**Kick-off: greeter bust**

We are going to build a life-size humanoid android bust on a pedestal: a woman's head with soft skin and hair, on an armless, armoured torso. Integrators will buy it for receptions and exhibition stands. They fit each one to a customer's counter or plinth, write its dialogue and maintain it there. Plan for 60 a year.

What it must do:

- Twenty driven axes. The head turns at least 40° each way at 80°/s, nods 20° each way and tilts 12° each way. The gaze moves 25° sideways and 15° up and down.
- The front teeth part by 15 mm in speech. Either eye can wink alone, and a lid shuts within 0.15 s. Brows, lips and mouth corners show expression.
- It works ten hours a day, and may hold a turned or nodded pose for a minute while it listens.

Limits:

- At most 820 mm high, within a circle of 520 mm including plugs, and at most 16 kg.
- Standing loose, it stays up when pushed sideways with 20 N at 650 mm height. Bolted down, it survives 50 N there.
- Plinths offer four M6 screws from below, on a 300 mm circle.
- An outside supply gives 24 V and 360 W. Power and wired network enter at the rear.
- A stop button removes drive power but leaves the computer running. Nothing moves again by itself after a stop or a power cut.
- Indoors, 10 to 30 °C, with the dust of a fair hall.
- The integrator can take the face off and put it back without cutting it.

We have a general machine shop with welding, sheet metal, a composites room and a moulding room. Outside suppliers cast, forge, stamp, spin, plate, mould plastics, print in most materials and assemble electronics.

---

Heights are in mm above the table. Skin forces and the head's mass are estimates until a first head is tested.

## Decisions

**1. What the neck must carry.** I allow 2.3 kg for the head, with its centre of mass 50 mm from the pivot at the worst nod: 2.3 × 9.81 × 0.05 = 1.1 N m. Stretching the neck's skin adds about 1.4 N m, so a full nod needs 2.5 N m. A full turn needs about 1.0 N m, nearly all of it for the skin and the foam behind it. The 50 N push at 650 mm is the structural case.

**2. Fixed torso, separate frame.** Turning the whole torso would move most of the mass for a gesture that the head can make. The torso therefore stands still. Armour that also carried the neck would tie the axes to large plastic shells, and the neck would lose its support when they came off. A 40 × 40 × 4 aluminium tube carries a 5 mm crossbar instead. The neck stands on the crossbar and the shells hang on its folded ears.

**3. Yaw in its own bearings.** A head fixed straight to a servo horn would put 50 N × 0.32 m = 16 N m into the servo's output. Two 6805 bearings, 15 mm apart between centres, take that as about 1 kN each. The bus servo below gives torque only: 4.1 N m at stall, and 1.37 N m if a third of stall can be held. Nylon posts stop the platform at 48°, beyond the 45° range.

**4. Two servos share nod and tilt.** In a stack of one servo per axis, the nod servo would face 2.5 N m with 1.37 N m. Two servos on the yaw platform, each with a 26 mm crank and a push rod, give 2.7 N m together. Equal travel nods the head and opposite travel tilts it. A turned post with a universal joint carries the weight. Full nod with full tilt leans the head 29°, and a cup stops it at 31°. Without power, the cup also limits how far the head can sink.

**5. A neck skin that can twist.** At 45° the rim moves 47 × 0.785 = 37 mm round over about 100 mm of height. Silicone of Shore 00-30, 3 mm thick, takes about 0.6 N m for this, and the foam behind it takes the rest of the 1.0. Doubling the skin would leave nothing of the servo's lasting torque. A 5 mm foam sleeve with two nylon hoops resists folding. The hem is clamped to the torso, and the rim is buttoned to a ring that moves with the head.

**6. Face drives in the skull.** Seventeen cables from the chest would share a 78 mm neck bore with post and rods, and every nod would pull the face. Sixteen micro servos and one standard servo sit in the head. Fourteen are screwed from outside to two 3 mm aluminium plates, 56 mm apart. The others ride on the eye carrier, the eye cradle and the jaw.

**7. Headed studs move the skin.** A micro servo pulls 0.4 N m / 12 mm = 33 N at its crank. Magnets could let go under that, and glue would prevent the face from coming off. Headed studs button into sockets of firmer silicone. The face's throat laps loosely over the neck.

**8. Eyes, lids and jaw.** One tie bar turns both eyes and one cradle tips them, which leaves axes for four separate lids. Spring horns give way at 0.1 N m, about 11 N at a lid's edge. The jaw servo drives a 30 mm tail from a 14 mm horn: 1.0 × 30/14 = 2.1 N m at stall and 0.71 lasting, against some 0.55 for the open mouth.

**9. Armour without tools.** Injection moulds for more than twenty shapes, many with inward bosses and ledges, suit a longer run. Sintered PA12 takes those shapes directly. Large prints vary in size, so the chest and back meet on 7 mm spigots in 7.4 × 8.6 mm slots that point to the middle of the seam.

**10. Weight at the bottom.** The 6 mm steel base plate and its two trays weigh 5.3 kg. The feet resist tipping at 124 mm: 14 × 9.81 × 0.124 / 0.65 = 26 N. The same plate in aluminium would bring that just under 20 N.

**11. Power and leads.** Separate converters feed neck (12 V), face (6 V) and computer (5 V). With every servo stalled the bust draws (3 × 2.3 × 12 + 28.1 × 6) / 0.9 + 29 = 308 W. The stop button drops a relay for neck and face only. A second relay keeps them off until reset is pressed. Head leads are held by a comb, cross the yaw joint in a slack loop, make one loose turn round the post and are clamped in the skull.

## Making

- **Sintered PA12:** armour, face shell, jaw, lids, levers and stops. Bores that run on pins are reamed.
- **Laser-cut sheet:** steel base plate and converter trays; 5052 aluminium skull plates, platform, cranks and trays. Threads are tapped in a jig. The crossbar and board tray are also folded.
- **Turned 6061:** yaw housing, shaft, post and head flange. Both bearing seats of the housing are bored in one chucking, and those of the shaft are turned in one.
- **Sawn 6063 tube and angle:** spine and brackets.
- **Links:** laser-cut stainless steel with reamed eyes, on turned brass bushes.
- **Skins:** poured silicone, with Shore A 40 laid up first at sockets and rims. The neck skin is poured over its foam sleeve.
- **Eyeballs and teeth:** printed resin.
- **Bought:** servos, horns, bearings, universal joint, ball links, converters, computer, fans, wig and lashes.

## Assembly and service

1. Feet, brackets, spine and deck go on the base plate, then converters, skirts, blocks and waist.
2. Board tray, crossbar with yaw unit, and power board go on the spine. The yaw servo is screwed to its shaft before its bracket is tightened.
3. The platform with post, servos and rods goes on the yaw shaft.
4. Chest and back close round the frame. Outer plates, shoulders, neck skin, clamp and collar follow.
5. The skull is built round the eye module, set on the post and joined to the rods. The servo board goes on top, and every axis is run before the face goes on.
6. Face shell, skull cap, face skin and wig come last.

For service, the wig and face peel off. The breast plate uncovers the fuses, a rear hatch the computer. The neck and face converters drop out below, for which a bolted bust must first come off its plinth.

## Check against the brief

- **Axes:** twenty, met.
- **Head travel:** 45°, 25° and 15° for the 40°, 20° and 12° asked, met. Yaw is set for 90°/s; to be tested under load.
- **Gaze:** 30° and 20° for 25° and 15°, met.
- **Teeth:** part by about 17 mm for 15, met.
- **Lids:** separate, met. A 50° stroke needs 71° of servo, or 0.08 s unloaded; closing time to be tested.
- **Expression:** brows, lips and corners are driven; its look is to be tested.
- **Ten-hour duty and held poses:** to be tested. If the neck servos can hold only a fifth of stall, 0.82 N m, a full turn or nod cannot be held for long. All three must then give way to servos with a stall torque of five times half the nod's load as measured on the first head, by the present estimate 5 × 2.5 / 2 = 6.3 N m, each limited to 2.3 A so that the neck converter and the 308 W still hold; the room for them has to be worked out anew. The model below still has the 4.1 N m servos, and is not to be released until these have held both poses for a minute at the end of a ten-hour run at 30 °C, or been replaced. Full nod with full tilt asks one servo for half the nod's 2.5 N m and a share of the tilt, which is more than 1.37 N m, so it is for short gestures only. The life of the face's hobby servos and skin is not known either; a head run for ten-hour days has to show how often they must be replaced.
- **Size:** 737 mm high of 820, met. Without plugs it lies within a 460 mm circle, of 520. The sockets end 197 mm behind the centre, which leaves about 58 mm for plugs. These are still to be chosen; longer ones must be angled.
- **Mass:** 14 kg estimated, to be weighed.
- **Loose, 20 N:** 26 N with the centre of mass on the axis. It may lie up to 29 mm off; to be tested.
- **Bolted, 50 N:** the post's waist sees 35 MPa; the whole path is to be tested.
- **Plinth:** four M6 threads on 300 mm, met.
- **Supply and rear entry:** 308 W of 360, met.
- **Stop and restart:** provided by the relays, function to be tested.
- **Heat and dust:** two fans and no seals beyond the skin; to be tested. The fans and air inlets have no filters in the model; if dust settles on boards or gears, filters must be added and the heat tested with them.
- **Face removal:** buttoned without glue, met; the 7 mm button heads at the rim stretch their 4.2 mm holes to 1.7 times their size. The eye-yaw and lower-lip servos need more stripping than those on the plates.
- **Hair:** it brushes the collar and shells when the head moves, which stays open. Before release it must be trimmed clear, or the buyer must agree to the wear.
- **Cost:** not costed.

design.py (build123d, millimetres) builds the pieces and their assembly, and ends with product, the parts list, where each made piece names the folder of its shop programs. Its other words: bodies: what moves as one, the first standing still; joins: how the copies of a body hold; joints: a tree, each at 0 in the pose drawn; loops: pins that close a linkage; followers: pushed along until they touch; cables: drawn only; order: each copy with the way it comes from, and how far; show: about six seconds of the product at work; pushed: stays until it is moved on; bends: pressed aside as the other moves; limbs: a latch, tab or flap that bends as part of its piece; yearly: how many are made in a year; spec: the ratings, loads, sizes and flows of such a product; drives: what moves each axis. Part 1 of 5:

FILE: design.py
"""Life-size android bust on a pedestal: twenty driven axes under a silicone skin, in printed armour."""
import contextlib
import functools
import math
from bisect import bisect

from build123d import *


def sin(angle):
    return math.sin(math.radians(angle))


def cos(angle):
    return math.cos(math.radians(angle))


def round_about(radius, angle, y=0):
    """x and y at an angle from the front, toward the bust's left."""
    return radius * sin(angle), y - radius * cos(angle)


# ---------------------------------------------------------------- sizes: axes
NECK_Y = 10  # the yaw axis
PIVOT_Z = 537  # pitch and roll cross here
JAW_AXIS = (-10, 565)  # y, z
EYE_X, EYE_Y, EYE_Z = 33, -75, 603
MOUTH_Z, MOUTH_HALF = 535, 25
YAW_RANGE, PITCH_RANGE, ROLL_RANGE, JAW_RANGE = 45, 25, 15, 15
GAZE_RANGE, LOOK_RANGE, BLINK_RANGE, SQUINT_RANGE = 30, 20, 50, 15
BROW_RANGE, CORNER_RANGE, LIP_RANGE = 6, {"corner pull": (-25, 25), "corner lift": (-10, 14)}, (-2, 9)  # strokes of 8, 10 and 5 mm at the skin
STANCE = -90  # the pieces are drawn facing -y; the bust stands turned by this angle, facing -x
PITCHES = {2: 0.4, 2.5: 0.45, 3: 0.5, 4: 0.7, 5: 0.8, 6: 1}  # ISO 261 coarse

# ---------------------------------------------------------------- sizes: skin and hair
SKIN = 3  # poured platinum silicone, Shore 00-30; its sockets, rims, mouth corners and hem are laid up first in Shore A 40
SKULL_WALL = 2
HEAD_ROWS = [  # z, half width, front y, back y, fullness of the face
    (492, 14, -70, 40, 2.0), (495, 27, -82, 52, 2.0), (500, 38, -89, 60, 1.9), (507, 47, -92, 64, 1.9), (516, 54, -93, 67, 2.0), (525, 60, -93, 70, 2.1),
    (535, 64, -94, 74, 2.25), (550, 69, -94, 82, 2.5), (570, 73, -92, 93, 2.8), (590, 75, -91, 101, 2.9), (605, 75, -91, 105, 2.9), (625, 75, -94, 107, 2.8),
    (650, 74, -93, 105, 2.6), (675, 68, -82, 96, 2.4), (695, 55, -63, 80, 2.2), (710, 36, -37, 56, 2.1), (718, 13, -8, 28, 2.0)]
NOSE_ROWS = [(548, 0, 8), (553, 1, 7), (556, 5, 6), (560, 14, 7), (566, 19.5, 8), (572, 17.5, 8), (582, 12, 7), (593, 7, 7), (603, 4.5, 7), (614, 2, 10), (626, 0, 12)]  # z, height, half width
FACE_MOUNDS = [  # x, z, height, half width, half height; each on both sides
    (12.5, 562, 6.5, 5, 5.5),  # nostril wing
    (39, 570, 4, 19, 20),  # cheek
    (20, 603, -5, 9, 10),  # hollow beside the nose
    (36, 613, -1.2, 15, 5),  # hollow over the lid
    (32, 624, 1, 20, 8),  # brow ridge
    (27, 536, -2, 5, 6),  # dimple at the corner of the mouth
    (0, 520, -1, 16, 4),  # hollow under the lip
    (0, 505, 2, 17, 10),  # chin
    (0, 546, -0.6, 3, 6)]  # philtrum
LIP_ROWS = [(-15, 0), (-11, 2), (-7, 6.5), (-4, 7), (0, 3.5), (3, 7), (6, 8), (9, 5), (14, 2), (21, 0)]  # above the mouth line, height
SMILE, MOUTH_SLIT, MOUTH_RELIEF, LIP_HOLLOW = 1.5, 1.2, 3, 0.75  # the slit ends in a round relief, so that it doesn't tear on
CHIN_BOX = [(-42, -120, 480), (42, -44, MOUTH_Z)]  # the part of the skin that the jaw draws down; the throat stays on the neck
LID_MOUND_R, LID_ROOM_R = 16.6, 15.3
EYE_OPENING = [(-12.5, 0), (0, 9.6), (13.5, 1.5), (1, -7.3)]  # out to the lids' creases, from the eye's centre: inner corner, top, outer corner, bottom
ORBIT, ORBIT_W, ORBIT_STAY, BRIDGE_ANCHOR = (15.8, 11), 2.5, 6, (0, -88, EYE_Z)  # a ring of the face shell round each eye: half width and half height inside
ORBIT_FRONT = [(5, BRIDGE_ANCHOR[1]), (14, -85.4), (19, -85.4), (24, -87), (33, -87), (39, -85), (47, -81), (52, -77), (55, -68.5), (58, -63.5)]  # x, y
ORBIT_BACK = [(57, -61), (49, -72), (44, -80), (39, -82.8), (33, -83.7), (24, -82.5)]  # it leaves a land behind the room for the lids
NECK_ROWS = [(412, 53, -39), (422, 51.5, -38.5), (436, 49, -37.5), (455, 47.5, -37.5), (475, 47, -37), (515, 47, -37), (523, 51, -41), (548, 54, -44)]  # z, radius, front y
NECK_R, NECK_WAIST = NECK_ROWS[4][1], NECK_ROWS[4][0]
NECK_TOP = (514, 28)  # height and slope of the neck skin's rim, inside the head and under the open jaw
NECK_RING, NECK_BUTTONS, NECK_BUTTON_DROP = (2.5, -10, -1), (15, 45, 75, 122, 160), 6  # the rim's ring: wall, foot and top from the rim; angles
NECK_HANGER, NECK_HANGER_Y, NECK_RING_SCREWS = [(31, 541), (31, 531), (38, 511), (42, 511), (42, 519), (34, 534), (34, 542), (32, 542)], (15, 30), [(19, 538), (26, 538)]  # x, z; y; y, z
NECK_RING_BORE = [(13, -32), (30, -15), (38, 2), (38, 32), (60, 40), (60, 80)]  # x, y: the ring is thicker from its hangers toward the throat
NECK_ROD_WAY = (13, 45)  # diameter and length of the room for each push rod in the ring, with the head thrown back and tilted
SLEEVE_T, SLEEVE_TOP, NECK_RIB, NECK_RIBS = 5, 505, (2, -2, 2), [(447, 9), (475, 19)]  # foam behind the skin, and the height and slope of its two ribs
THROAT_TOP, THROAT_LAP, FEATHER = (513, 14), 22, 0.6  # the face skin's throat lies loose over the neck's rim and thins out to its edge
HEM_Y, HEM_R, HEM_BEAD, HEM_SQUEEZE, HEM_TAB, HEM_TAB_TURN = 14, 60, (3, 2.5), 0.6, (5, 12), 30
HAIR_ROWS = [  # z, half width, front y, back y, fullness
    (484, 104, -86, 134, 2.3), (505, 96, -88, 124, 2.3), (530, 92, -95, 121, 2.4), (560, 93, -102, 126, 2.5), (590, 96, -107, 129, 2.5), (620, 96, -110, 127, 2.4),
    (650, 92, -108, 119, 2.3), (680, 81, -97, 105, 2.2), (705, 63, -76, 84, 2.1), (722, 44, -51, 61, 2.1), (733, 22, -22, 36, 2), (737, 1, 9, 11, 2)]
HAIR_HEM = [(0, 617), (12, 615), (22, 620), (33, 614), (38, 606), (43, 545), (47, 520), (54, 532), (68, 534), (78, 562), (86, 550), (96, 512), (115, 500), (135, 486), (180, 486)]  # angle from the nose, z
HAIR_STRANDS, HAIR_RIPPLE, HAIR_TIP, HAIR_ROOM = 48, 2.2, 9, 1.4
HAIR_LOCKS = [  # each row: z, x, y, half thickness, half width
    [(650, 84, 10, 4, 8), (590, 93, 8, 7, 15), (540, 95, 4, 8, 15), (490, 96, -6, 8, 14), (455, 100, -25, 8, 12), (430, 102, -45, 8, 9), (408, 102, -62, 4, 3)],
    [(640, 83, 36, 4, 7), (580, 91, 36, 6, 10), (540, 91, 35, 6, 10), (505, 95, 30, 5, 8), (480, 100, 22, 1, 2)]]
EYE_WINDOW, MOUTH_WINDOW = [(55, 584), (55, 640)], [(-120, 480), (-120, 561), (-30, 561), (-16, 534), (30, 534), (30, 480)]  # in the face shell
EYE_WINDOW_FLARE, CROWN_LAND = (64, 30), 1.5  # from so far forward the window's sides splay by this angle; the upright rim of the crown's opening
SHELL_TOP, NAPE_Z, SKULL_VENTS = 704, 517, [(x, z) for x in (-30, -10, 10, 30) for z in (598, 616, 668)]

# ---------------------------------------------------------------- sizes: pedestal (angles count from the front)
WALL, SEAM, PRINT_PLAY, GLUE_GAP = 3, 0.3, 0.2, 0.1
PILOT_D, CLEAR_D = 2.3, 3.4  # holes for 2.9 mm tapping screws and M3
FOOT_D, FOOT_H, FOOT_R = 20, 4, 176
PLATE_D, PLATE_T, ANCHOR_CIRCLE = 380, 6, 300  # four M6 for a plinth
PLATE_TOP = FOOT_H + PLATE_T
BASE_R, DECK_R, DECK_FOOT_R, DECK_TOP, RIM_Z = 210, 169, 163, 76, 3
BLOCK_HALF = 112
SKIRT_TOP = [(BASE_R, 8), (206, 11), (DECK_FOOT_R + SEAM, 22)]
BLOCK_TOP = [(230, 8), (226, 10), (194, 62), (190, 64), (DECK_R + SEAM, 64)]
BLOCK_SLOPE = math.degrees(math.atan2(BLOCK_TOP[2][1] - BLOCK_TOP[1][1], BLOCK_TOP[1][0] - BLOCK_TOP[2][0]))
DECK_EDGE = [(DECK_FOOT_R, PLATE_TOP), (DECK_FOOT_R, 23), (168, 24), (168, 29), (161, 31), (161, 38), (DECK_R, 39)]
DECK_DOME = [(DECK_R, 45), (150, 56), (122, 69), (120, 72), (106, DECK_TOP)]
APRON_TOP = [(DECK_R, 61), (150, 66), (122, 73)]
DECK_ROOM = [(158, 0), (158, 47), (149, 53), (120, 66), (104, DECK_TOP - WALL)]
LINE_W, LINE_DEEP = 1.8, 1  # panel lines
RELIEF = 1.5  # raised pads and sunk fields
SKIRT_PADS = [(176, 201, 51, 80), (176, 200, 102, 132), (187, 200, 93, 102)]  # radii, angles
BLOCK_LINES = [  # radius, angle
    [(196, -26), (219, -24), (219, 24), (196, 26)], [(196, -13), (211, -12), (211, 1), (204, 2), (204, 5), (196, 6)], [(214, -8), (214, 3)], [(223, -27), (223, 27)], [(196, -31), (196, 31)],
    *([(219, t), (223, t)] for t in (-22, -9, 9, 22))]
BLOCK_LID, BLOCK_LATCH = (197.5, 207, -10.5, -0.5), (218, 226, -5, 5)  # radii, angles
LID_GRIP, LATCH_RECESSES, BLOCK_STUD = (204.5, 206, -9.5, -1.5), [(220, 224, -4, -0.5), (220, 224, 0.5, 4)], (199, 23, 4)  # the stud: radius, angle, diameter
BLOCK_SLOTS, BLOCK_SLOT = [(211, 14), (211, -19)], (18.5, 7.5, 2.5)  # radius, angle; length, width, corner
APRON_LINES = [[(146, -44), (146, -14), (134, -10), (134, 10), (146, 14), (146, 44)], [(161, -40), (161, 40)]]
DECK_LINES, DECK_TAB = [[(158, 104), (158, 130)]], (128, 147, 94, 103)
DECK_PANEL, DECK_PANEL_TOP, DECK_FIELD = (45, 86), [(167, 50), (150, 60), (132, 68)], (138, 163, 47.5, 83.5)  # the raised panel at each side, and the field in its frame
DECK_HOLES = [(r, t) for r in (142, 148, 154) for t in range(124, 141, 4)]
DECK_VENTS, VENT_ARC = (110, 116, 126, 133), (108, 134)
DECK_STUD, DECK_SEAM = [(113, 16), (113, 30)], [(167.5, 90), (170, 90)]
SKIRT_SCREWS = [round_about(172, t) for t in (55, 90, 125)]
BLOCK_SCREWS = [round_about(179, t) for t in (-28, 28)]
DECK_SCREWS = [round_about(155, t) for t in (-120, -60, 0, 60, 120)]
WAIST_R, WAIST_TOP, WAIST_FLANGE_R = 54, 135, 76
WAIST_RING = [(106, DECK_TOP), (106, 80), (100, 88), (80, 88), (78, 90), (59, 90), (59, DECK_TOP + WALL), (WAIST_FLANGE_R + SEAM, DECK_TOP + WALL), (WAIST_FLANGE_R + SEAM, DECK_TOP)]
WAIST_SCREWS = [round_about(68, t) for t in range(0, 360, 60)]
WAIST_RIB, WAIST_RIBS = [(92, 87), (92, 89.5), (101, 89.5), (107.5, 81), (107.5, DECK_TOP + 1), (100, DECK_TOP + 1)], [(t, t + 5) for t in range(94, 140, 10)]
WAIST_POST_AT, WAIST_POST_Z, WAIST_POST_D, WAIST_POST_H, WAIST_POST_BOSS = (34, -86), 88, 18, 62, (16, 3)
POST_BOLT, WAIST_POST_THREAD = (5, 16, 8, 3.5), 10  # ISO 4017, captive under the waist ring: a post unscrews by hand to let the chest shell off
PANEL_Y, PANEL_Z, PANEL_W, PANEL_H, PANEL_T = 186, 35, 134, 40, 2  # connector panel
PANEL_SCREWS = [(x, z) for x in (-62, 62) for z in (-13, 13)]
PANEL_X = {"inlet": 42, "data": 14, "reset": -14, "stop": -42}
CABLE_WAY = (57, 43)  # half width and top of the way into the deck

# ---------------------------------------------------------------- sizes: armour
TORSO_ROWS = [  # z, half width, front y, back y, fullness
    (118, 108, -66, 80, 3.3), (150, 124, -73, 96, 3.3), (190, 136, -85, 110, 3.3), (250, 146, -90, 124, 3.4), (300, 150, -94, 131, 3.6), (340, 151, -90, 132, 3.7),
    (380, 150, -72, 128, 3.7), (420, 148, -45, 117, 3.6), (450, 143, -12, 97, 3.5), (469, 132, 20, 66, 3.5)]
TORSO_FOOT, TORSO_TOP = 128, TORSO_ROWS[-1][0]
SHOULDER_X, SHOULDER_Y, SHOULDER_Z = 156, 34, 378  # the shells part at SHOULDER_Y
ARMHOLE = (76, 85)  # half width, half height
RING_W, RING_H, RING_FLANGE, RING_APRON = 7, 9, 2, (62, 12, 5)  # its wider band below: half width, drop, height
DISC_AT, DISC_TILT, DISC_D, DISC_T = (183, SHOULDER_Y, 371), 17, 106, 5
CAP_ROOM, CAP_BRIDGE = (67, 71, 7), (9, 8)  # the hollow's half width, half height and rise, which keep the shallow foot of the dome solid; width and depth
DISC_HOLES, DISC_HOLE_D, DISC_CIRCLE, DISC_RECESS = 8, 17, 73, 38
SHOULDER_SCREW_Y, SHOULDER_SCREW_Z = 22, (350, 398)
SEAM_SCREWS, SEAM_BOSS, SEAM_SPIGOT = [(100, 135), (139, 250), (110, 462)], (11.5, 12), (7, 2.5)  # x, z; diameter, length
SEAM_MIDDLE, SEAM_TRAVEL, SEAM_HEAD_WAY = 300, (1.2, 1), 7  # sockets and screw holes are slots that point to this height, so shells that shrink unequally stay centred
LEDGE_Y, LEDGE_T, WAIST_LEDGE = (18, 31), 4, 4  # the shells hang on the crossbar's ears and stand on the waist column
SPEAKER_D, SPEAKER_H, SPEAKER_Z = 40, 5.5, 378
WELL, WELL_Z = (72, -55, 80, 2.2), NECK_ROWS[0][0]  # the hollow inside the collar
CLAMP_T, CLAMP_FRONT, CLAMP_SCREWS = 8, -50.3, [round_about(64, t, HEM_Y) for t in range(30, 360, 60)]
COLLAR_ROWS = [(366, 100, -92, 106, 2.6), (440, 89, -74, 98, 2.8), (504, 82, -63, 88, 3.2)]
COLLAR_T, COLLAR_TAB_T, COLLAR_BEAD = 6, 4.5, (4, 1.5)
COLLAR_GAP = [(64, 360), (76, 475), (76, 510)]  # x, z: the opening widens upward, for the chin of the turned and bowed head
COLLAR_ROOM = 1  # over the shells, so that it sits on its two seats alone
COLLAR_SIDE = [(-82, 360), (-41, 474), (10, 492), (120, 497), (120, 360)]  # y, z: its front edges end in a land and a round corner
COLLAR_SCREW, COLLAR_SEAT, COLLAR_TAB = (93, 43), TORSO_TOP + COLLAR_ROOM, [(-24, -16), (6, -5), (6, 10), (-24, 22)]
BREAST_ROWS = [(150, 100, -108, 20, 2.3), (209, 113, -117, 20, 2.3), (260, 124, -127, 20, 2.3), (310, 131, -137, 20, 2.3), (386, 134, -142, 20, 2.3)]
BREAST_TOP_ROWS = [(290, 160, -153, 30, 2.3), (325, 142, -123, 30, 2.5), (350, 136, -102, 30, 2.9), (384, 134, -76, 30, 3.3)]
BREAST_OUTLINE = [(0, 156), (44, 156), (66, 198), (83, 284), (84, 304), (112, 306), (104, 340), (72, 376), (46, 364), (0, 352)]  # x, z
BREAST_SCREWS = [(97, 317), (58, 209)]
BREAST_LINE, BREAST_BORDER = [(76, 292), (61, 234), (49, 220), (44, 203), (47, 184)], [(0, 343), (48, 355), (70, 365), (97, 335)]
CHEST_WINDOW = [(34, 164), (44, 215), (64, 243), (70, 338)]  # behind the breast plate, to reach the fuses and the harness
STERNUM_OUTLINE, STERNUM_FACE = [(30, 146), (37, 158), (18, 238)], ((-114, 146), (-127, 238))
STERNUM_SCREWS, STERNUM_PEG, STERNUM_TRAVEL = (175, 220), 8, 0.8  # the lower peg locates the plate, the upper lies in a slot
STERNUM_DIMPLES = [(-16, 166), (0, 166), (16, 166), (-8, 155), (8, 155)]  # x, z
THROAT_OUTLINE, THROAT_T, THROAT_SCREW = [(22, 371), (48, 373), (60, 381), (49, 430)], 8, (41, 382)
THROAT_FACE = [(-88, 371), (-57, 426), (-51, 424), (-56, 400), (-70, 366)]  # y, z
THROAT_FACET, THROAT_BEAD = [(22, 392), (15, 423)], [(56, 384), (47.5, 421)]  # x, z
MIC_Z, MIC_D, MIC_H = 378, 6, 2.7
PECTORAL_OUTLINE, PECTORAL_T, PECTORAL_SCREWS = [(-100, 330), (-28, 366), (0, 366), (0, 313), (-56, 288), (-68, 314), (-100, 308)], 5, [(124, 327)]  # y, z; screws x, z
PECTORAL_PEG = (141, 312)
FLANK_OUTLINE = [(-80, 306), (-70, 310), (-58, 283), (0, 308), (102, 335), (100, 286), (86, 225), (72, 184), (30, 176), (-17, 190), (-41, 241), (-60, 249)]
FLANK_T, FLANK_SCREWS = 3.3, [(134, 266, 1), (134, 226, -1)]  # x, z, front or back
FLANK_RIBS = [[(-22, 282), (40, 257), (93, 284)], [(-40, 262), (28, 231), (86, 256)], [(-26, 219), (24, 202), (73, 208)]]
RIB_W, RIB_H = 4.5, 3
HIP_SIDE = [(-110, 122), (-110, 212), (-68, 212), (-66, 234), (-56, 245), (-45, 238), (-21, 187), (28, 173), (72, 181), (86, 176), (74, 122)]
HIP_FRONT = [(84, 120), (60, 146), (62, 180), (88, 214), (100, 260), (170, 260), (170, 120)]
HIP_T, HIP_SCREWS, HIP_BOSS = 5.5, [(133, 224, 1), (118, 155, -1)], ((86, 0, 184), 30)
HIP_TAIL = [(0, 120), (81, 120), (98, 140), (107, 158), (115, 182), (0, 182)]  # x, z: its rear edge is cut back to a land
HIP_PIN = [(71, 186), (84, 186)]  # x, z
STRUT_FOOT, STRUT_HEAD, STRUT_OUT = (119, -79, 198), (109, -96, 280), (0.6, -0.8, 0)
STRUT_L, STRUT_ROD_D, STRUT_D, BARREL_L, BARREL_CHAMFER, STRUT_EYE = 84, 8, 19, 58, 1.5, (16, 28, 20)
CLAVICLE_PAD, CLAVICLE_BAR, CHEST_SLOT = [(80, 380), (96, 402), (126, 386), (108, 362)], [(116, 406), (124, 436), (133, 430)], [(108, 347), (132, 362)]  # x, z
SHOULDER_LUG = ((108, 132), (30, 50), (455, 477))
CLAVICLE_STUD, SHOULDER_STUDS, STUD_D = (102, 385), [(138, 22), (138, 5)], 7  # x, z; and x, angle forward of the top
HATCH_HALF, HATCH_Z, HATCH_LAP = 58, (156, 315), 12
FAN_Z, FAN_SIZE, FAN_T, FAN_PITCH, FAN_Y = 285, 40, 10, 32, 114
FAN_SLOTS = [(-13, 8), (-6.5, 14), (0, 15), (6.5, 14), (13, 8)]  # height, half length

# ---------------------------------------------------------------- sizes: frame and electrics
SPINE, SPINE_WALL, SPINE_Y = 40, 4, -25
ANGLE, ANGLE_T, FOOT_ANGLE_L, HEAD_ANGLE_L, SERVO_ANGLE_L = 40, 4, 80, 40, 36
ANGLE_BOLT, FOOT_SQUARE, HEAD_ANGLE_BOLT, SERVO_ANGLE_BOLT = (9, 24), 60, (28, 10), (28, 10)
CROSS_Z, CROSS_T, CROSS_BEND, CROSS_EAR, CROSS_EAR_H = 328, 5, 7, 64, 38
CROSS_TOP, CROSS_HALF = CROSS_Z + CROSS_T, SHOULDER_X - WALL
CROSS_FRONT, CROSS_BACK = [(66, -48), (112, SHOULDER_Y - CROSS_EAR / 2)], [(90, SHOULDER_Y + CROSS_EAR / 2), (60, 48)]
TRAY_W, TRAY_H, TRAY_T, TRAY_BEND, TRAY_LIP, TRAY_Z = 104, 142, 3, 4, 18, 214
TRAY_BOLTS = (-64, 64)
COMB_Y, COMB_Z, COMB_BAR, COMB_FOOT = 78, 264, 12, 4
COMB_SLOTS = {"right": (-14, 2.5), "minus": (-7.5, 4.8), "plus": (0, 4.8), "signal": (7.5, 3), "left": (14, 2.5)}  # x and diameter of each lead that crosses the yaw joint
COMPUTER, COMPUTER_AT, COMPUTER_HOLES = (85, 56), (4, -24), [(x, y) for x in (-39, 19) for y in (-24.5, 24.5)]
MODULE, MODULE_AT, MODULE_HOLES = (32, 42), (24, 35), [(0, -17), (0, 17)]
CONVERTER, CONVERTER_PITCH, CONVERTER_AT = (54, 74, 30), 64, [(108, -10), (-108, -10)]
LOGIC_CONVERTER, LOGIC_PITCH, LOGIC_Z = (44, 32, 18), 54, 200
CONVERTER_TRAY, CONVERTER_TRAY_SCREWS, POWER_TRAY, POWER_TRAY_SCREWS, TRAY_CORNER = (78, 80), [(-33, 28), (33, -28)], (112, 72), (-26, 26), 6
BOARD_T, BOARD_HOLE, STANDOFF_H = 1.6, 3.2, 6
POWER_BOARD, POWER_BOARD_Z, POWER_BOARD_HOLES = (110, 70), 286, [(x, y) for x in (-50, 50) for y in (-30, 30)]  # its fuses and terminals face the chest window
POWER_TERMINALS = {name: (x, -28) for name, x in (("inlet", 38), ("neck", 21), ("logic", 0), ("face", -21), ("stop", -36))}
RUN_PLUG = (-48, 12)
HEADER_X, HEADER_YS, HEAD_PLUGS = 26, [3.7 * (k - 5.5) for k in range(12)], {"power": (0, 22), "signal": (24.5, 25.7), "fan": (-24, 29)}
SERVO_BOARD, SERVO_BOARD_Y, SERVO_BOARD_HOLES = (66, 72), -1, [(x, y) for x in (-14, 14) for y in (-31, 31)]

# ---------------------------------------------------------------- sizes: neck
BUS_W, BUS_L, BUS_H, BUS_AXIS, BUS_HORN_D, BUS_HORN, BUS_HORN_CIRCLE = 28.5, 46.5, 34, 11.25, 20.5, 2, 16  # XM430-W350
BUS_THREAD, BUS_HUB, BUS_SHIM = 3, (8, 2), (5, 1.5, 2.6)  # depth of its side holes, and its horn's hub; a ring under each screw lets it enter 2.5 mm
HUB_RELIEF = BUS_HUB[0] + 0.5
BUS_HOLES = [(y, z) for y in (4, 28) for z in (-11, -23)]
HORN_HOLES = [round_about(BUS_HORN_CIRCLE / 2, t) for t in range(45, 360, 90)]
YAW_BEARING, YAW_SPACER = (25, 37, 7, 28.8), 8  # 6805: bore, outside, width, inner ring
HOUSING_D, HOUSING_SPIGOT, HOUSING_BORE, HOUSING_LEDGE, CAP_T = 56, 38, 34, 2, 2
INNER_SPACER, OUTER_SPACER = (YAW_BEARING[3], YAW_BEARING[0] + 0.2), (YAW_BEARING[1] - 0.2, HOUSING_BORE)  # between the two bearings' rings: outside, bore
HOUSING_H = HOUSING_LEDGE + 2 * YAW_BEARING[2] + YAW_SPACER
HOUSING_SCREWS = [round_about(23.5, t) for t in range(45, 360, 90)]
CIRCLIP_GROOVE, CIRCLIP_T = (23.9, 1.3), 1.2  # DIN 471, 25 mm
YAW_SERVO_Z, PLATFORM_Z, PLATFORM_T = CROSS_Z - 1, 366, 4
SHAFT_Z, SHAFT_FLANGE, SHAFT_BORE, SHAFT_FLOOR = YAW_SERVO_Z + BUS_HORN, (40, 6), 20.5, 4
SHAFT_SCREWS, SHAFT_DOWELS = ([round_about(16.5, t) for t in turns] for turns in (range(0, 360, 90), (45, -45)))
HORN_PILOT = (BUS_HORN_D + 0.05, 1.5)  # the recess that centres the servo's horn in the shaft
PLATFORM_OUTLINE = [(24, -23), (40, -10), (66, -10), (66, 36), (36, 36), (36, 8), (11, 8), (11, 48)]  # the cranks swing down through its two notches
PLATFORM_TOP, CABLE_EYE_Y, GROMMET_D, GROMMET_BORE = PLATFORM_Z + PLATFORM_T, 37, 14, 11
CABLE_SLOT, COIL_R, COIL_Z = 6, 19, (412, 466)  # the finished leads are laid into the platform's eye from behind; they make one loose turn round the post, below the neck ring's swing
POST_D, POST_THREAD, POST_DOWEL, POST_DOWEL_DEEP = 20, 14, 7, 8
DOWEL_SEAT = 2.98  # reamed undersize, so that an ISO 2338 3 m6 dowel presses in
POST_WAIST = [(POST_D / 2, 80), (7, 90), (7, 115), (POST_D / 2, 125)]  # room for the neck ring when the head nods
CARDAN_D, CARDAN_HALF, CARDAN_BORE, CARDAN_SEAT, CARDAN_PIN = 16, 20, 8, 11, 5.5  # DIN 808 universal joint, 8 x 16 x 40
CUP_D, CUP_HUB_D, TILT_STOP = 42, 26, 31  # full pitch with full roll tilts the head by 29 degrees
YAW_STOP_AT, YAW_STOP = round_about(50, 23, NECK_Y), (12, 35.5, 4.5)  # the platform meets it 3 degrees past its range
YAW_STOP_FOOT = (24, 26)  # diameter and height of the cone that braces the stop on the crossbar
POST_H = PIVOT_Z - CARDAN_HALF - PLATFORM_TOP
NECK_CRANK, NECK_CRANK_T, CRANK_Z = 26, 4, PLATFORM_TOP + BUS_W / 2
ROD_X, ROD_D, ROD_L, ROD_THREAD, JAM_NUT = 20, 4, 133, 16, (7, 3.2)  # ISO 4032
BALL_D, BALL_NECK, BALL_LINK_H = 8, (4.2, 8), 18
FLANGE_D, FLANGE_T, FLANGE_SQUARE, FLANGE_DOWEL = 52, 4, 30, 18
FLANGE_SCREWS = [(x * FLANGE_SQUARE / 2, y * FLANGE_SQUARE / 2) for x in (1, -1) for y in (1, -1)]

# ---------------------------------------------------------------- sizes: skull and face drives
SKULL_X, SKULL_T = 28, 3  # the plates' inner faces
SKULL_BASE_Y, SKULL_BASE_T, SKULL_BASE_THREAD, SKULL_BASE_SCREWS = (-16, 34), 8, 8, (JAW_AXIS[0], 29)
SKULL_OUTLINE = [(-59.5, 535), (-60, 583), (-52, 585), (-52, 620), (-62, 627), (-68, 660), (-68, 672), (38, 672), (77, 648), (77, 630), (62, 575), (43, 532)]
SKULL_WINDOWS = [(58, 615, 10), (-35, 600, 20), (46, 566, 14), (12, 545, 12), (4, 657, 14)]  # y, z, diameter
HORN_WAY, DRIVER_WAY, TEMPLE_SCREW = 6, 8, (3, 582)  # slots that let a servo out with its horn on
LEAD_NOTCH, LEAD_SHIFT = (2.5, 4), 4.3  # a servo that goes in bottom first passes its lead through a notch; a micro servo's lies beside the ear's thread, and it then slides home
SPACER, SPACER_THREAD, SPACER_SCREW = 8, 8, SERVO_BOARD_HOLES[-1][0]
FRONT_SPACER, REAR_SPACER, CLAMP_SPACER, BOARD_SPACER_Z = (-62, 666), (70, 640), (36, 578), 666
CABLE_CLAMP, CABLE_SQUEEZE, HEAD_LEADS = (36, 9), 0.4, {"minus": -3.5, "plus": 2.5, "signal": 8}  # width and depth; the x of each lead in it
MICRO = dict(length=22.8, width=12.2, ears=32.3, ear=2.5, holes=[(8.6, 0), (-19.2, 0)], up=6.8, down=15.9, axis=6.1, collar=(11.6, 4), spline=(4.8, 3), teeth=21, screw=2, crank=12, horn=4)
STANDARD = dict(length=40.4, width=20, ears=54.5, ear=2.5, holes=[(x, y) for x in (14.65, -34.85) for y in (-5, 5)], up=10, down=26.7, axis=10.1, collar=(13, 1.6), spline=(5.9, 3.8),
                teeth=25, screw=3, crank=14, horn=4.8)
PLATE_SERVOS = {  # y and z of the axis, the way its long end points, output outward (1) or inward (-1), on which plates
    "upper lid": (-6, 612, (1, 0), -1, (1, -1)), "lower lid": (-12, 596, (1, 0), -1, (1, -1)), "eye pitch": (-12, 637, (1, 0), -1, (1,)),
    "inner brow": (-50, 640, (0, 1), -1, (1, -1)), "outer brow": (-34, 636, (0, 1), 1, (1, -1)),
    "corner pull": (-36, 552, (-1, 0), 1, (1, -1)), "corner lift": (-42, 568, (1, 0), 1, (1, -1)), "jaw": (38, 605, (0, 1), 1, (-1,))}
HUB_GAP, HUB_WALL, TOOTH, HORN_W, HORN_T = 0.5, 1.1, 0.25, 5, 2.5  # bought horns, splined to fit the 21 and 25 teeth
CRANK, HORN_H, LEVER_T, LEVER_WALL, JAW_TAIL = MICRO["crank"], MICRO["horn"], 2.5, 1.5, 30
HUB_Z = MICRO["up"] + MICRO["collar"][1] + HUB_GAP  # a horn's foot, above the servo's ears
EAR_X = SKULL_X + SKULL_T  # every servo is screwed to its plate from outside
INNER_X, OUTER_X = EAR_X + MICRO["ear"] - (HUB_Z + HORN_H - HORN_T), EAR_X + HUB_Z + HORN_H - HORN_T  # the undersides of the horns' arms
LINK_T, LINK_W, LINK_EYE, LINK_HOLE, LINK_PLAY = 1.5, 4, 6.6, 3.5, 0.15
EYE_LINK, LIFT_LINK, JAW_LINK = 64, 30, 40
BUSH_L, BUSH_FLANGE, BUSH_BORE, SMALL_PILOT, REAMED_PLAY = LINK_T + 2 * LINK_PLAY, (1, 0.5), 2.3, 1.7, 0.03
LINK_BUSH, LONG_BUSH = (LINK_HOLE, BUSH_L), (5, 6.5)  # the bore that it runs in, and its length under the flange
LONG_BUSH_H = LONG_BUSH[1] + BUSH_FLANGE[1]
JAW_LINK_X = EAR_X + STANDARD["up"] + STANDARD["collar"][1] + HUB_GAP + STANDARD["horn"] - HORN_T - BUSH_L
EYE_D, IRIS_D, IRIS_SEAT, EYE_BACK, EYE_TAIL, TAIL_Z = 25, 12, 10, 7, 12, -7
RESIN_PILOT = 1.9  # for a 2.2 mm tapping screw in the brittle eyeball
AXLE_D, AXLE_L, EYE_PIN_D, CARRIER_HALF = 3, 40, 2, 3
AXLE_SCREW, EYE_PIN_L, EYE_PIN_PRESS = (3, 6), 20, 0.03  # a set screw holds the axle; each eye turns on a pin that is pressed into the yoke
AXLE_NUT, AXLE_NUT_Z = (5.5, 1.8), 5.5  # DIN 562 M3, in a slot of the carrier; its top above the axle
AXLE_CLIP, CLIP_X = (2.3, 6, 0.6), 18.4  # DIN 6799: groove, outside, thickness
CRADLE_HUB, LOWER_HUB, UPPER_HUB = (3.15, 6.6), (6.75, 12.4), (12.55, 18.25)  # side by side between the carrier and the clip
CRADLE_X, GAZE_SERVO_Y, LOOK_LEVER = INNER_X - HORN_T - LONG_BUSH_H - BUSH_L, 30, 22
GAZE_SERVO_Z = TAIL_Z + LONG_BUSH_H + HORN_H + HUB_Z
LID_R, UPPER_LID, LOWER_LID, WINK = (13.1, 14.1), (16, 100), (-95, -22.5), 38  # angles above the line of sight
LID_WEB, GUSSET_R, UPPER_GUSSET, LOWER_GUSSET = (3.8, 6.5), 11.5, (90, 125), (-105, -65)  # radii about the axle, and angles
LASH_BAND, LASH_T, LASH_HALF, LASH_L = 4, 1.5, 7, 5  # the band and the hair in degrees; the hair stands out of the skin's opening at every angle of the lid
SAVER_D, SAVER_H, SAVER_TORQUE = 10, 7, 0.1  # the lids' horns have a spring, which gives way at this many N m
LID_SKIN, LID_SKIN_END, LID_SKIN_TOP, LID_LEVER_T = 0.6, 7, 82, 4
LID_KEYS, LID_KEY_D = [(across, up) for across in (-35, 0, 35) for up in (36, 70)], (1.4, 2.4)  # the skin is keyed through holes that widen inward
UPPER_LID_LEVER, LOWER_LID_LEVER = (17 * sin(30), 17 * cos(30)), (0, -18)
PALATE_Y, PALATE_Z, CHEEK_BAR_Y, CHEEK_BAR_Z, BULKHEAD_HALF = (-61, -44), (537, 544), (-59.5, -50), (571, 581), 12
PALATE_SCREWS, CHEEK_SCREW, SUNK_SCREW, COUNTERSINK = [(-55, 540.5), (-48, 540.5)], (-55, 575.5), (2.9, 9.5, 5.5), 5.9  # y, z; ISO 7050: diameter, length, head
UPPER_LIP_AXIS, LOWER_LIP_AXIS = (-66, 557), (-58, 516)
LEVERS = {  # y and z, from the servo's axis toward the skin
    "inner brow": [PLATE_SERVOS["inner brow"][:2], (-78, 630)], "outer brow": [PLATE_SERVOS["outer brow"][:2], (-41, 626.5), (-65, 627)],
    "upper lip": [UPPER_LIP_AXIS, (-82, 549)], "lower lip": [LOWER_LIP_AXIS, (-79, 519)]}
YOKE_Y, YOKE_T, YOKE_HUB, YOKE_SCREW = 17, 4, (-2, 6), 4.5
CORNER_KNEE, CORNER_BEAM = (-54, 538), (5.5, 8)
SNAP_STUD, SNAP_PLAY = ((4.4, 1.8), (6, 1.6)), 0.1  # headed studs, which button into sockets in the skin: diameter and length of neck and head
CHIN_STUD, CHIN_PLAY, CHIN_SOCKET_D = ((4.4, 2.6), (7, 1.6)), 0.5, 12  # three on one jaw: their play takes up the moulding's error in pitch
PAD_D, PAD_H, SOCKET_D = 8, 2.8, 10
ANCHORS = {"inner brow": (18, -88, 626), "outer brow": (45, -76, 627), "corner": (35, -72.5, 536), "upper lip": (0, -90, 545), "lower lip": (0, -87.5, 525)}
FIXED_ANCHORS, CHIN_ANCHORS = [(32, -80, 654), (40, -79, 572)], [(0, -85, 505.5), (11, -79, 505.5), (-11, -79, 505.5)]
RIM_BUTTONS, RIM_BUTTON_Y, RIM_BUTTON = (568, 610, 652, 688), 2, (4, 7, 1.2)  # on the face shell, through the skin's rim under the wig: neck, head, its height
NOSE_PEG_Z, NOSE_PEG_D = 581, 3
JAW_BEARING, JAW_SHIM, JAW_X, JAW_WALL_TOP = (3, 10, 4, 5.2), 2, (32, 40), 526  # 623
JAW_FLOOR, JAW_HUB_D, JAW_ROOM = (499, 509.5), 17, 1
JAW_SIDE = [(-18, 565), (-20, 541), (-34, 529), (-56, JAW_FLOOR[1]), (-95, JAW_FLOOR[1]), (-95, JAW_FLOOR[0]), (-62, JAW_FLOOR[0]), (-44, 505.5), (-30, 510), (-25, 515), (-6, 519), (2, 532), (-2, 565)]  # y, z; wide open, it clears the neck's rim
JAW_INSIDE = [(JAW_X[0], 10), (JAW_X[0], -29), (18, -46)]  # x, y: open behind, for the throat
TEETH = [(3.8, -76, 7.4), (10.4, -74, 6.4), (15.2, -70.5, 6.4), (18.6, -66, 6.4)]  # x, y, width
TONGUE_Y, TONGUE_STUD, STUD_NECK, STUD_HEAD = -49, [(-0.8, 10.5), (0.8, 10.5)], (3, 2), (4.2, 1.2)  # an oblong button, so that the tongue cannot swivel
WIG_TAPES, TAPE_SIZE = [(180, 712), (122, 692), (-122, 692), (140, 648), (-140, 648)], (25, 1)  # angle from the nose, z
HEAD_FAN_Y, HEAD_FAN_Z = 72, 568  # where the wig hangs clear of the skull

# Holes of the plates: x, y, diameter, how it is made.
BASE_PLATE_HOLES = [
    *((side * x, y, CLEAR_D, "drill") for x, y in SKIRT_SCREWS for side in (1, -1)), *((x, way * y, CLEAR_D, "drill") for x, y in BLOCK_SCREWS for way in (1, -1)),
    *((x, y, CLEAR_D, "drill") for x, y in DECK_SCREWS), *((*round_about(ANCHOR_CIRCLE / 2, t), 6, "tap") for t in range(45, 360, 90)),
    *((x * FOOT_SQUARE / 2, SPINE_Y + y * FOOT_SQUARE / 2, 6, "tap") for x in (1, -1) for y in (1, -1))]
CONVERTER_TRAY_HOLES = [*((way * CONVERTER_PITCH / 2, 0, 4, "tap") for way in (1, -1)), *((*p, CLEAR_D, "drill") for p in CONVERTER_TRAY_SCREWS)]
POWER_TRAY_HOLES = [*((*p, 3, "tap") for p in POWER_BOARD_HOLES), *((0, y, 4.5, "cut") for y in POWER_TRAY_SCREWS)]
TRAY_POSTS = [(at[0] + x, at[1] + y) for at in CONVERTER_AT for x, y in CONVERTER_TRAY_SCREWS]
PANEL_HOLES = [*((x, z, CLEAR_D, "cut") for x, z in PANEL_SCREWS), *((x, 0, 16.2, "cut") for x in PANEL_X.values())]
CROSSBAR_HOLES = [
    (0, NECK_Y, HOUSING_SPIGOT, "cut"), *((x, NECK_Y + y, 3, "tap") for x, y in HOUSING_SCREWS), *((side * 88, 22, 30, "cut") for side in (1, -1)),
    *((side * YAW_STOP_AT[0], YAW_STOP_AT[1], 4, "tap") for side in (1, -1)),
    *((side * (SPINE / 2 + HEAD_ANGLE_BOLT[0]), SPINE_Y + way * HEAD_ANGLE_BOLT[1], 5.5, "cut") for side in (1, -1) for way in (1, -1)),
    *((BUS_W / 2 + SERVO_ANGLE_BOLT[0], NECK_Y + 16 + way * SERVO_ANGLE_BOLT[1], 4, "tap") for way in (1, -1))]
TRAY_STUDS = [*((COMPUTER_AT[0] + x, COMPUTER_AT[1] + y) for x, y in COMPUTER_HOLES), *((side * MODULE_AT[0] + x, MODULE_AT[1] + y) for side in (1, -1) for x, y in MODULE_HOLES)]
TRAY_HOLES = [*((0, y, 4.5, "cut") for y in TRAY_BOLTS), *((-x, y, 2.5, "tap") for x, y in TRAY_STUDS)]
TILT_SERVO_X = ROD_X + BALL_NECK[1] + NECK_CRANK_T + BUS_HORN
PLATFORM_HOLES = [
    (0, 0, 6.6, "cut"), (0, -POST_DOWEL, 3.1, "drill"), (0, CABLE_EYE_Y, GROMMET_D, "cut"), *((x, y, CLEAR_D, "drill") for x, y in SHAFT_SCREWS),
    *((x, y, 3.1, "drill") for x, y in SHAFT_DOWELS), *((side * (TILT_SERVO_X - z), y, 2.9, "drill") for y, z in BUS_HOLES for side in (1, -1))]
CAP_HOLES = [(0, 0, HOUSING_BORE, "cut"), *((x, y, CLEAR_D, "cut") for x, y in HOUSING_SCREWS)]
NECK_CRANK_HOLES = [(0, 0, HUB_RELIEF, "drill"), (NECK_CRANK, 0, 3, "tap"), *((x, y, 2.4, "drill") for x, y in HORN_HOLES)]
TIE_BAR_HOLES = [(x, y, LINK_HOLE, "ream") for x, y in ((-EYE_X, 0), (EYE_X, 0), (0, GAZE_SERVO_Y))]


# ================================================================ shared features
SIDES = (1, -1)  # the bust's left, then its right
FAR = 600
UP, DOWN, LEFT, RIGHT, FRONT, BACK = (0, 0, 1), (0, 0, -1), (1, 0, 0), (-1, 0, 0), (0, -1, 0), (0, 1, 0)
ON_FLOOR = (Align.CENTER, Align.CENTER, Align.MIN)
HANGING = (Align.CENTER, Align.CENTER, Align.MAX)


def steps(first, last, count):
    return [first + (last - first) * k / (count - 1) for k in range(count)]


def flip(point, side):
    return (side * point[0], *point[1:])


def both_sides(half):
    """A closed outline from its left half."""
    return [*half, *(flip(p, -1) for p in reversed(half) if p[0])]


def facing(at, way, x_dir=None):
    """The place whose z points along way."""
    return Plane(origin=at, z_dir=way, x_dir=x_dir).location


def row_at(rows, x):
    """A table's values at x, on a smooth curve that never overshoots them."""
    x = min(max(x, rows[0][0]), rows[-1][0])
    k = min(bisect([r[0] for r in rows], x), len(rows) - 1) - 1
    h = rows[k + 1][0] - rows[k][0]
    t, values = (x - rows[k][0]) / h, []
    for i in range(1, len(rows[0])):
        rates = [(rows[j + 1][i] - rows[j][i]) / (rows[j + 1][0] - rows[j][0]) for j in (max(k - 1, 0), k, min(k + 1, len(rows) - 2))]
        p, q = (2 * a * b / (a + b) if a * b > 0 else 0 for a, b in zip(rates, rates[1:]))
        values.append((1 + 2 * t) * (1 - t) ** 2 * rows[k][i] + t * (1 - t) ** 2 * h * p + t * t * (3 - 2 * t) * rows[k + 1][i] + t * t * (t - 1) * h * q)
    return values


def grown(rows, z, grow):
    """Half width, front, back and fullness at z of a body that is grown square to its surface."""
    here, low, high = (row_at(rows, z + dz) for dz in (0, -1, 1))
    span = max(min(z + 1, rows[-1][0]) - max(z - 1, rows[0][0]), 1)
    return [here[i] + way * grow * min(math.hypot(1, (high[i] - low[i]) / span), 3) for i, way in enumerate((1, -1, 1))] + [here[3]]


def reach(a, b, n, angle):
    """The radius of an oval of fullness n (2: an ellipse) at an angle from its b axis."""
    return (abs(sin(angle) / a) ** n + abs(cos(angle) / b) ** n) ** (-1 / n)


def curve(points, closed=False):
    return Edge.make_spline([Vector(p) for p in points], periodic=closed, parameters=list(range(len(points) + closed)))


def oval(z, a, front, back, n, count=32):
    turns = [170 + 360 * k / count for k in range(count)]
    return Wire([curve([(a * reach(1, 1, n, t) * sin(t), (front + back - (back - front) * reach(1, 1, n, t) * cos(t)) / 2, z) for t in turns], closed=True)])


def body(rows, grow=0.0, low=None, high=None, count=14):
    """A smooth upright solid through rows."""
    return Solid.make_loft([oval(z, *grown(rows, z, grow)) for z in steps(low or rows[0][0], high or rows[-1][0], count)])


def peg(at, way, d, start, end):
    """A cylinder along way, from start to end as measured from at."""
    way = Vector(way).normalized()
    return Solid.make_cylinder(d / 2, end - start, Plane(Vector(at) + way * start, z_dir=way))


def block(xs, ys, zs):
    return Solid.make_box(*(abs(b - a) for a, b in (xs, ys, zs)), Plane((min(xs), min(ys), min(zs))))


def prism(plane, outline, start, end, radius=0.0):
    """An outline with round corners, extruded square to its plane."""
    with BuildPart() as slab:
        with BuildSketch(plane.offset(start)) as sketch:
            with BuildLine():
                Polyline(*outline, close=True)
            make_face()
            if radius:
                fillet(sketch.vertices(), radius)
        extrude(amount=end - start, dir=plane.z_dir)
    return slab.part


def turned(profile, start=0, end=360):
    """A profile (r, z) revolved about z, between two angles from the front."""
    with BuildPart() as ring:
        with BuildSketch(Plane((0, 0, 0), x_dir=(sin(start), -cos(start), 0), z_dir=(-cos(start), -sin(start), 0))):
            with BuildLine():
                Polyline(*profile, close=True)
            make_face()
        revolve(axis=Axis.Z, revolution_arc=end - start)
    return ring.part


def stroke(points, width):
    """A sketch of a bar with round ends that runs through points."""
    with BuildSketch() as bar:
        for a, b in zip(points, points[1:]):
            with Locations(((a[0] + b[0]) / 2, (a[1] + b[1]) / 2)):
                SlotCenterToCenter(math.dist(a, b), width, rotation=math.degrees(math.atan2(b[1] - a[1], b[0] - a[0])))
    return bar.sketch


def ribbon(plane, points, width, start, end):
    """That bar, extruded square to a plane."""
    return Solid.extrude(plane.offset(start) * stroke(points, width).face(), plane.z_dir * (end - start))


def slot(at, way, along, d, travel, start, end):
    """A peg's hole, drawn out by travel along a direction."""
    return ribbon(Plane(at, x_dir=along, z_dir=way), [(-travel / 2, 0), (travel / 2, 0)], d, start, end)


def cut(*shapes):
    add(list(shapes), mode=Mode.SUBTRACT)


def other_hand(piece):
    with BuildPart() as mirrored:
        mirror(piece, about=Plane.YZ)
    return mirrored.part


def drill(holes, thickness):
    """Holes (x, y, diameter, kind) through a plate that lies on z = 0."""
    for size in sorted({hole[2] for hole in holes}):
        with Locations(*((x, y, 0) for x, y, d, _ in holes if d == size)):
            Cylinder(size / 2, thickness, align=ON_FLOOR, mode=Mode.SUBTRACT)

def tapped(at, way, d, depth):
    """A blind thread, with the tap drill's hole three pitches deeper."""
    core, floor = (d - PITCHES[d]) / 2, depth + 3 * PITCHES[d]
    return facing(at, way) * turned([(0, 0), (d / 2, 0), (d / 2, depth), (core, depth), (core, floor), (0, floor + 0.6 * core)])


# ================================================================ pedestal
def under(top, lift=0.0):
    """All that lies below a turned top surface."""
    return turned([(0, -10), (top[0][0] + 1, -10), (top[0][0] + 1, top[0][1] + lift), *((r, z + lift) for r, z in top), (0, top[-1][1] + lift)])


def track(line, width, low=0, high=100, side=1):
    """An upright band along arcs and straights, given by radius and angle."""
    with BuildPart() as band:
        with BuildSketch(Plane.XY.offset(low)):
            for (r0, t0), (r1, t1) in zip(line, line[1:]):
                if r0 == r1:
                    SlotArc(Edge.make_three_point_arc(*(round_about(r0, side * t) for t in (t0, (t0 + t1) / 2, t1))), width)
                else:
                    add(stroke([round_about(r0, side * t0), round_about(r1, side * t1)], width))
        extrude(amount=high - low, dir=UP)
    return band.part


def panel_lines(lines, top, sides=(1,)):
    floor = under(top, -LINE_DEEP)
    return [track(line, LINE_W, side=side) - floor for line in lines for side in sides]


def pad(top, field, low, high, side=1):
    """A layer that follows a turned top surface, between two radii and two angles."""
    inner, outer, *angles = field
    return (turned([(inner, 0), (outer, 0), (outer, 100), (inner, 100)], *sorted(side * t for t in angles)) & under(top, high)) - under(top, low)


def make_base_plate():
    with BuildPart() as plate:
        with BuildSketch():
            Circle(PLATE_D / 2)
            with Locations(*CONVERTER_AT):
                RectangleRounded(*(size + 2 * SEAM for size in CONVERTER_TRAY), TRAY_CORNER, mode=Mode.SUBTRACT)
        extrude(amount=PLATE_T)
        drill(BASE_PLATE_HOLES, PLATE_T)
    return plate.part


def supply_tray(size, thickness, holes):
    with BuildPart() as tray:
        with BuildSketch():
            RectangleRounded(*size, TRAY_CORNER)
        extrude(amount=thickness)
        drill(holes, thickness)
    return tray.part


def make_converter_tray():
    """It drops out of the base plate with its converter."""
    return supply_tray(CONVERTER_TRAY, PLATE_T, CONVERTER_TRAY_HOLES)


def make_power_tray():
    return supply_tray(POWER_TRAY, TRAY_T, POWER_TRAY_HOLES)


@functools.cache
def make_left_skirt():
    inner = DECK_FOOT_R + SEAM
    with BuildPart() as skirt:
        add(turned([(BASE_R - WALL, RIM_Z), (BASE_R, RIM_Z), *SKIRT_TOP, (inner, PLATE_TOP), (inner + 14, PLATE_TOP), (inner + 14, 15), (BASE_R - WALL, 7)], 20, 160))
        split(bisect_by=Plane.YZ.offset(BLOCK_HALF + SEAM))
        add([pad(SKIRT_TOP, field, -LINE_DEEP, RELIEF) for field in SKIRT_PADS])
        cut(*(peg((*p, PLATE_TOP), UP, PILOT_D, 0, 7.8) for p in SKIRT_SCREWS))
    return skirt.part


def make_right_skirt():
    return other_hand(make_left_skirt())


def base_block(keep=()):
    """The sloping block at the front of the pedestal, hollow but for what is to be kept."""
    inner = DECK_R + SEAM
    room = turned([(inner + WALL, 0), (227, 0), (227, 5), (223, 8), (191, 61), (inner + WALL, 61)], -60, 60) & block((WALL - BLOCK_HALF, BLOCK_HALF - WALL), (-FAR, 0), (-1, 100))
    with BuildPart() as shell:
        add(turned([(inner, PLATE_TOP), (PLATE_D / 2 + 1, PLATE_TOP), (PLATE_D / 2 + 1, RIM_Z), (BLOCK_TOP[0][0], RIM_Z), *BLOCK_TOP], -60, 60))
        add(block((-BLOCK_HALF, BLOCK_HALF), (-FAR, 0), (0, 100)), mode=Mode.INTERSECT)
        cut(room.cut(*keep) if keep else room)
        add([peg((*p, PLATE_TOP), UP, 15, 0, 53) for p in BLOCK_SCREWS])
        cut(*(peg((*p, PLATE_TOP), UP, PILOT_D, 0, 10) for p in BLOCK_SCREWS))
    return shell.part


def on_slope(r, lift=0.0):
    """Radius and height of a point over the block's slope."""
    foot_r, foot_z = BLOCK_TOP[1]
    return r, foot_z + (foot_r - r) * sin(BLOCK_SLOPE) / cos(BLOCK_SLOPE) + lift


def slope_plane(r, angle):
    return Plane((*round_about(r, angle), on_slope(r)[1]), x_dir=(cos(angle), sin(angle), 0), z_dir=(*round_about(sin(BLOCK_SLOPE), angle), cos(BLOCK_SLOPE)))


def slope_pad(field, low, high, sunk=False):
    """A raised or sunk field. Its wall that looks forward is upright; the other stands square to the slope, and so leaves no thin lip."""
    inner, outer, *angles = field
    upright, square, top = (inner, outer, high + 1) if sunk else (outer, inner, high)
    run = sin(BLOCK_SLOPE) * cos(BLOCK_SLOPE)
    return turned([on_slope(upright, low), on_slope(upright, top), *(on_slope(square + (lift - high) * run, lift) for lift in (top, low))], *angles)


def slope_line(start, end):
    """One stretch of a panel line, along the slope or down it, as yet without its floor."""
    (inner, first), (outer, last) = sorted((start, end))
    if inner != outer:
        return track([start, end], LINE_W) & slope_pad((inner, outer, -45, 45), -3 * LINE_DEEP, LINE_DEEP, sunk=True)
    over = math.degrees(LINE_W / 2 / inner)
    return slope_pad((inner - LINE_W / 2, inner + LINE_W / 2, first - over, last + over), -2 * LINE_DEEP, 0, sunk=True)


def make_front_block():
    first, *others = [slope_line(*ends) for line in BLOCK_LINES for ends in zip(line, line[1:])]
    with BuildPart() as front:
        add(base_block())
        cut(first.fuse(*others) - under(BLOCK_TOP, -LINE_DEEP))
        add([slope_pad(field, -2 * LINE_DEEP, high) for field, high in ((BLOCK_LID, RELIEF), (BLOCK_LATCH, 3 * RELIEF))])
        cut(slope_pad(LID_GRIP, -SEAM, RELIEF, sunk=True), *(slope_pad(field, RELIEF, 3 * RELIEF, sunk=True) for field in LATCH_RECESSES))
        r, t, d = BLOCK_STUD
        add([(peg((*round_about(r, side * t), 0), UP, d, 0, 100) & under(BLOCK_TOP, RELIEF)) - under(BLOCK_TOP, -LINE_DEEP) for side in SIDES])
        with BuildSketch(*(slope_plane(*at) for at in BLOCK_SLOTS)):  # air inlets
            RectangleRounded(*BLOCK_SLOT)
        extrude(amount=2 * WALL, both=True, mode=Mode.SUBTRACT)
        cut(block((20, 60), (-DECK_R - 8, -150), (0, 22)))
    return front.part


def make_rear_block():
    half, low = PANEL_W / 2 + 1, PANEL_Z - PANEL_H / 2 - 1
    with BuildPart() as rear:
        add(base_block([block((-half - WALL, half + WALL), (-FAR, 8 - PANEL_Y), (low - WALL, 100))]))
        cut(block((-half, half), (-FAR, -PANEL_Y), (low, 100)))  # bay for the connector panel
        cut(block((11 - half, half - 11), (-PANEL_Y - 1, 8 - PANEL_Y), (PANEL_Z - 15, PANEL_Z + 15)))
        cut(block((-CABLE_WAY[0], CABLE_WAY[0]), (8 - PANEL_Y, 0), (PANEL_Z - 15, CABLE_WAY[1])))
        cut(*(peg((x, -PANEL_Y, PANEL_Z + z), BACK, PILOT_D, 0, 9) for x, z in PANEL_SCREWS))
    return rear.part


def make_connector_panel():
    with BuildPart() as panel:
        with BuildSketch():
            RectangleRounded(PANEL_W, PANEL_H, 3)
        extrude(amount=PANEL_T)
        drill(PANEL_HOLES, PANEL_T)
    return panel.part


def make_deck():
    bore = WAIST_R - WALL
    with BuildPart() as deck:
        add(turned([(0, PLATE_TOP), *DECK_EDGE, *DECK_DOME, (0, DECK_TOP)]))
        cut(*panel_lines(DECK_LINES, DECK_DOME, SIDES), *(track(DECK_SEAM, LINE_W, DECK_EDGE[1][1], DECK_EDGE[4][1], side) for side in SIDES))
        add(turned([(DECK_R, 42), *APRON_TOP, (APRON_TOP[-1][0], 42)], -75, 75) & block((-BLOCK_HALF, BLOCK_HALF), (-FAR, -92), (0, 100)))
        cut(*panel_lines(APRON_LINES, APRON_TOP))
        add([turned([(DECK_PANEL_TOP[0][0], 42), *DECK_PANEL_TOP, (130, 60)], *sorted(side * t for t in DECK_PANEL)) for side in SIDES])
        cut(*(pad(DECK_PANEL_TOP, DECK_FIELD, -RELIEF, RELIEF, side) for side in SIDES))
        add([pad(DECK_DOME, DECK_TAB, -LINE_DEEP, RELIEF, side) for side in SIDES])
        add([track(DECK_STUD, 12, 70, 82, side) for side in SIDES])
        cut(turned([(0, 0), *DECK_ROOM, (bore, DECK_TOP - WALL), (bore, 100), (0, 100)]).cut(*(peg((*p, PLATE_TOP), UP, 9, 0, DECK_TOP) for p in TRAY_POSTS)))
        cut(*(track([(r, t) for t in VENT_ARC], 3, 55, 100, side) for r in DECK_VENTS for side in SIDES))
        cut(*(peg((*round_about(r, side * t), 0), UP, 3, 45, 100) for r, t in DECK_HOLES for side in SIDES))
        add([peg((*p, PLATE_TOP), UP, 10, 0, 38) for p in DECK_SCREWS] + [peg((*p, DECK_TOP), DOWN, 9, 1, 9) for p in WAIST_SCREWS])
        cut(*(peg((*p, PLATE_TOP), UP, PILOT_D, 0, 10) for p in DECK_SCREWS + TRAY_POSTS), *(peg((*p, DECK_TOP), DOWN, PILOT_D, 0, 10) for p in WAIST_SCREWS))
        cut(block((-CABLE_WAY[0], CABLE_WAY[0]), (140, FAR), (0, CABLE_WAY[1])), block((20, 60), (-FAR, -140), (0, 21)))  # ways for cables and air
    return deck.part


def make_waist_ring():
    with BuildPart() as ring:
        add(turned(WAIST_RING))
        add([turned(WAIST_RIB, *sorted(side * t for t in span)) for span in WAIST_RIBS for side in SIDES])
        with Locations((0, 0, DECK_TOP + 3)), PolarLocations(WAIST_RING[0][0], 14, 205, 140):
            Box(12, 7, 12, align=ON_FLOOR, mode=Mode.SUBTRACT)
        with Locations(*((*p, WAIST_RING[4][1]) for p in WAIST_SCREWS)):
            CounterBoreHole(CLEAR_D / 2, 3.5, 8)
        posts = [flip(WAIST_POST_AT, side) for side in SIDES]
        add([peg((*p, WAIST_POST_Z), UP, WAIST_POST_BOSS[0], -9, WAIST_POST_BOSS[1]) for p in posts])
        with Locations(*((*p, WAIST_POST_Z + WAIST_POST_BOSS[1]) for p in posts)):
            CounterBoreHole(5.5 / 2, 10.5 / 2, WAIST_POST_BOSS[1])
        with BuildSketch(Plane.XY.offset(DECK_TOP)), Locations(*posts):
            RegularPolygon(POST_BOLT[2] / 2 + PRINT_PLAY, 6, major_radius=False)
        extrude(amount=POST_BOLT[3] + SEAM, mode=Mode.SUBTRACT)
    return ring.part


def make_waist_column():
    ribs = [(WAIST_R + dr, z + dz) for z in range(94, 122, 8) for dr, dz in ((0, 0), (3, 1.5), (3, 3.5), (0, 5))]
    ledge = [(WAIST_R + dr, TORSO_FOOT - dz) for dr, dz in ((0, LEDGE_T), (WAIST_LEDGE, LEDGE_T / 2), (WAIST_LEDGE, 0), (0, 0))]
    with BuildPart() as column:
        add(turned([(WAIST_R - WALL, DECK_TOP), (WAIST_FLANGE_R, DECK_TOP), (WAIST_FLANGE_R, DECK_TOP + WALL), (WAIST_R, DECK_TOP + WALL), *ribs, *ledge, (WAIST_R, WAIST_TOP), (WAIST_R - WALL, WAIST_TOP)]))
        cut(*(peg((*p, DECK_TOP), UP, CLEAR_D, 0, WALL) for p in WAIST_SCREWS))
    return column.part


def waist_post_profile():
    r, h = WAIST_POST_D / 2, WAIST_POST_H
    return [(4.5, 0), (5, 0.5), (5, 22), (r - 1, 25), (r - 1, h - 9), (r, h - 8), (r, h - 0.5), (r - 0.5, h)]
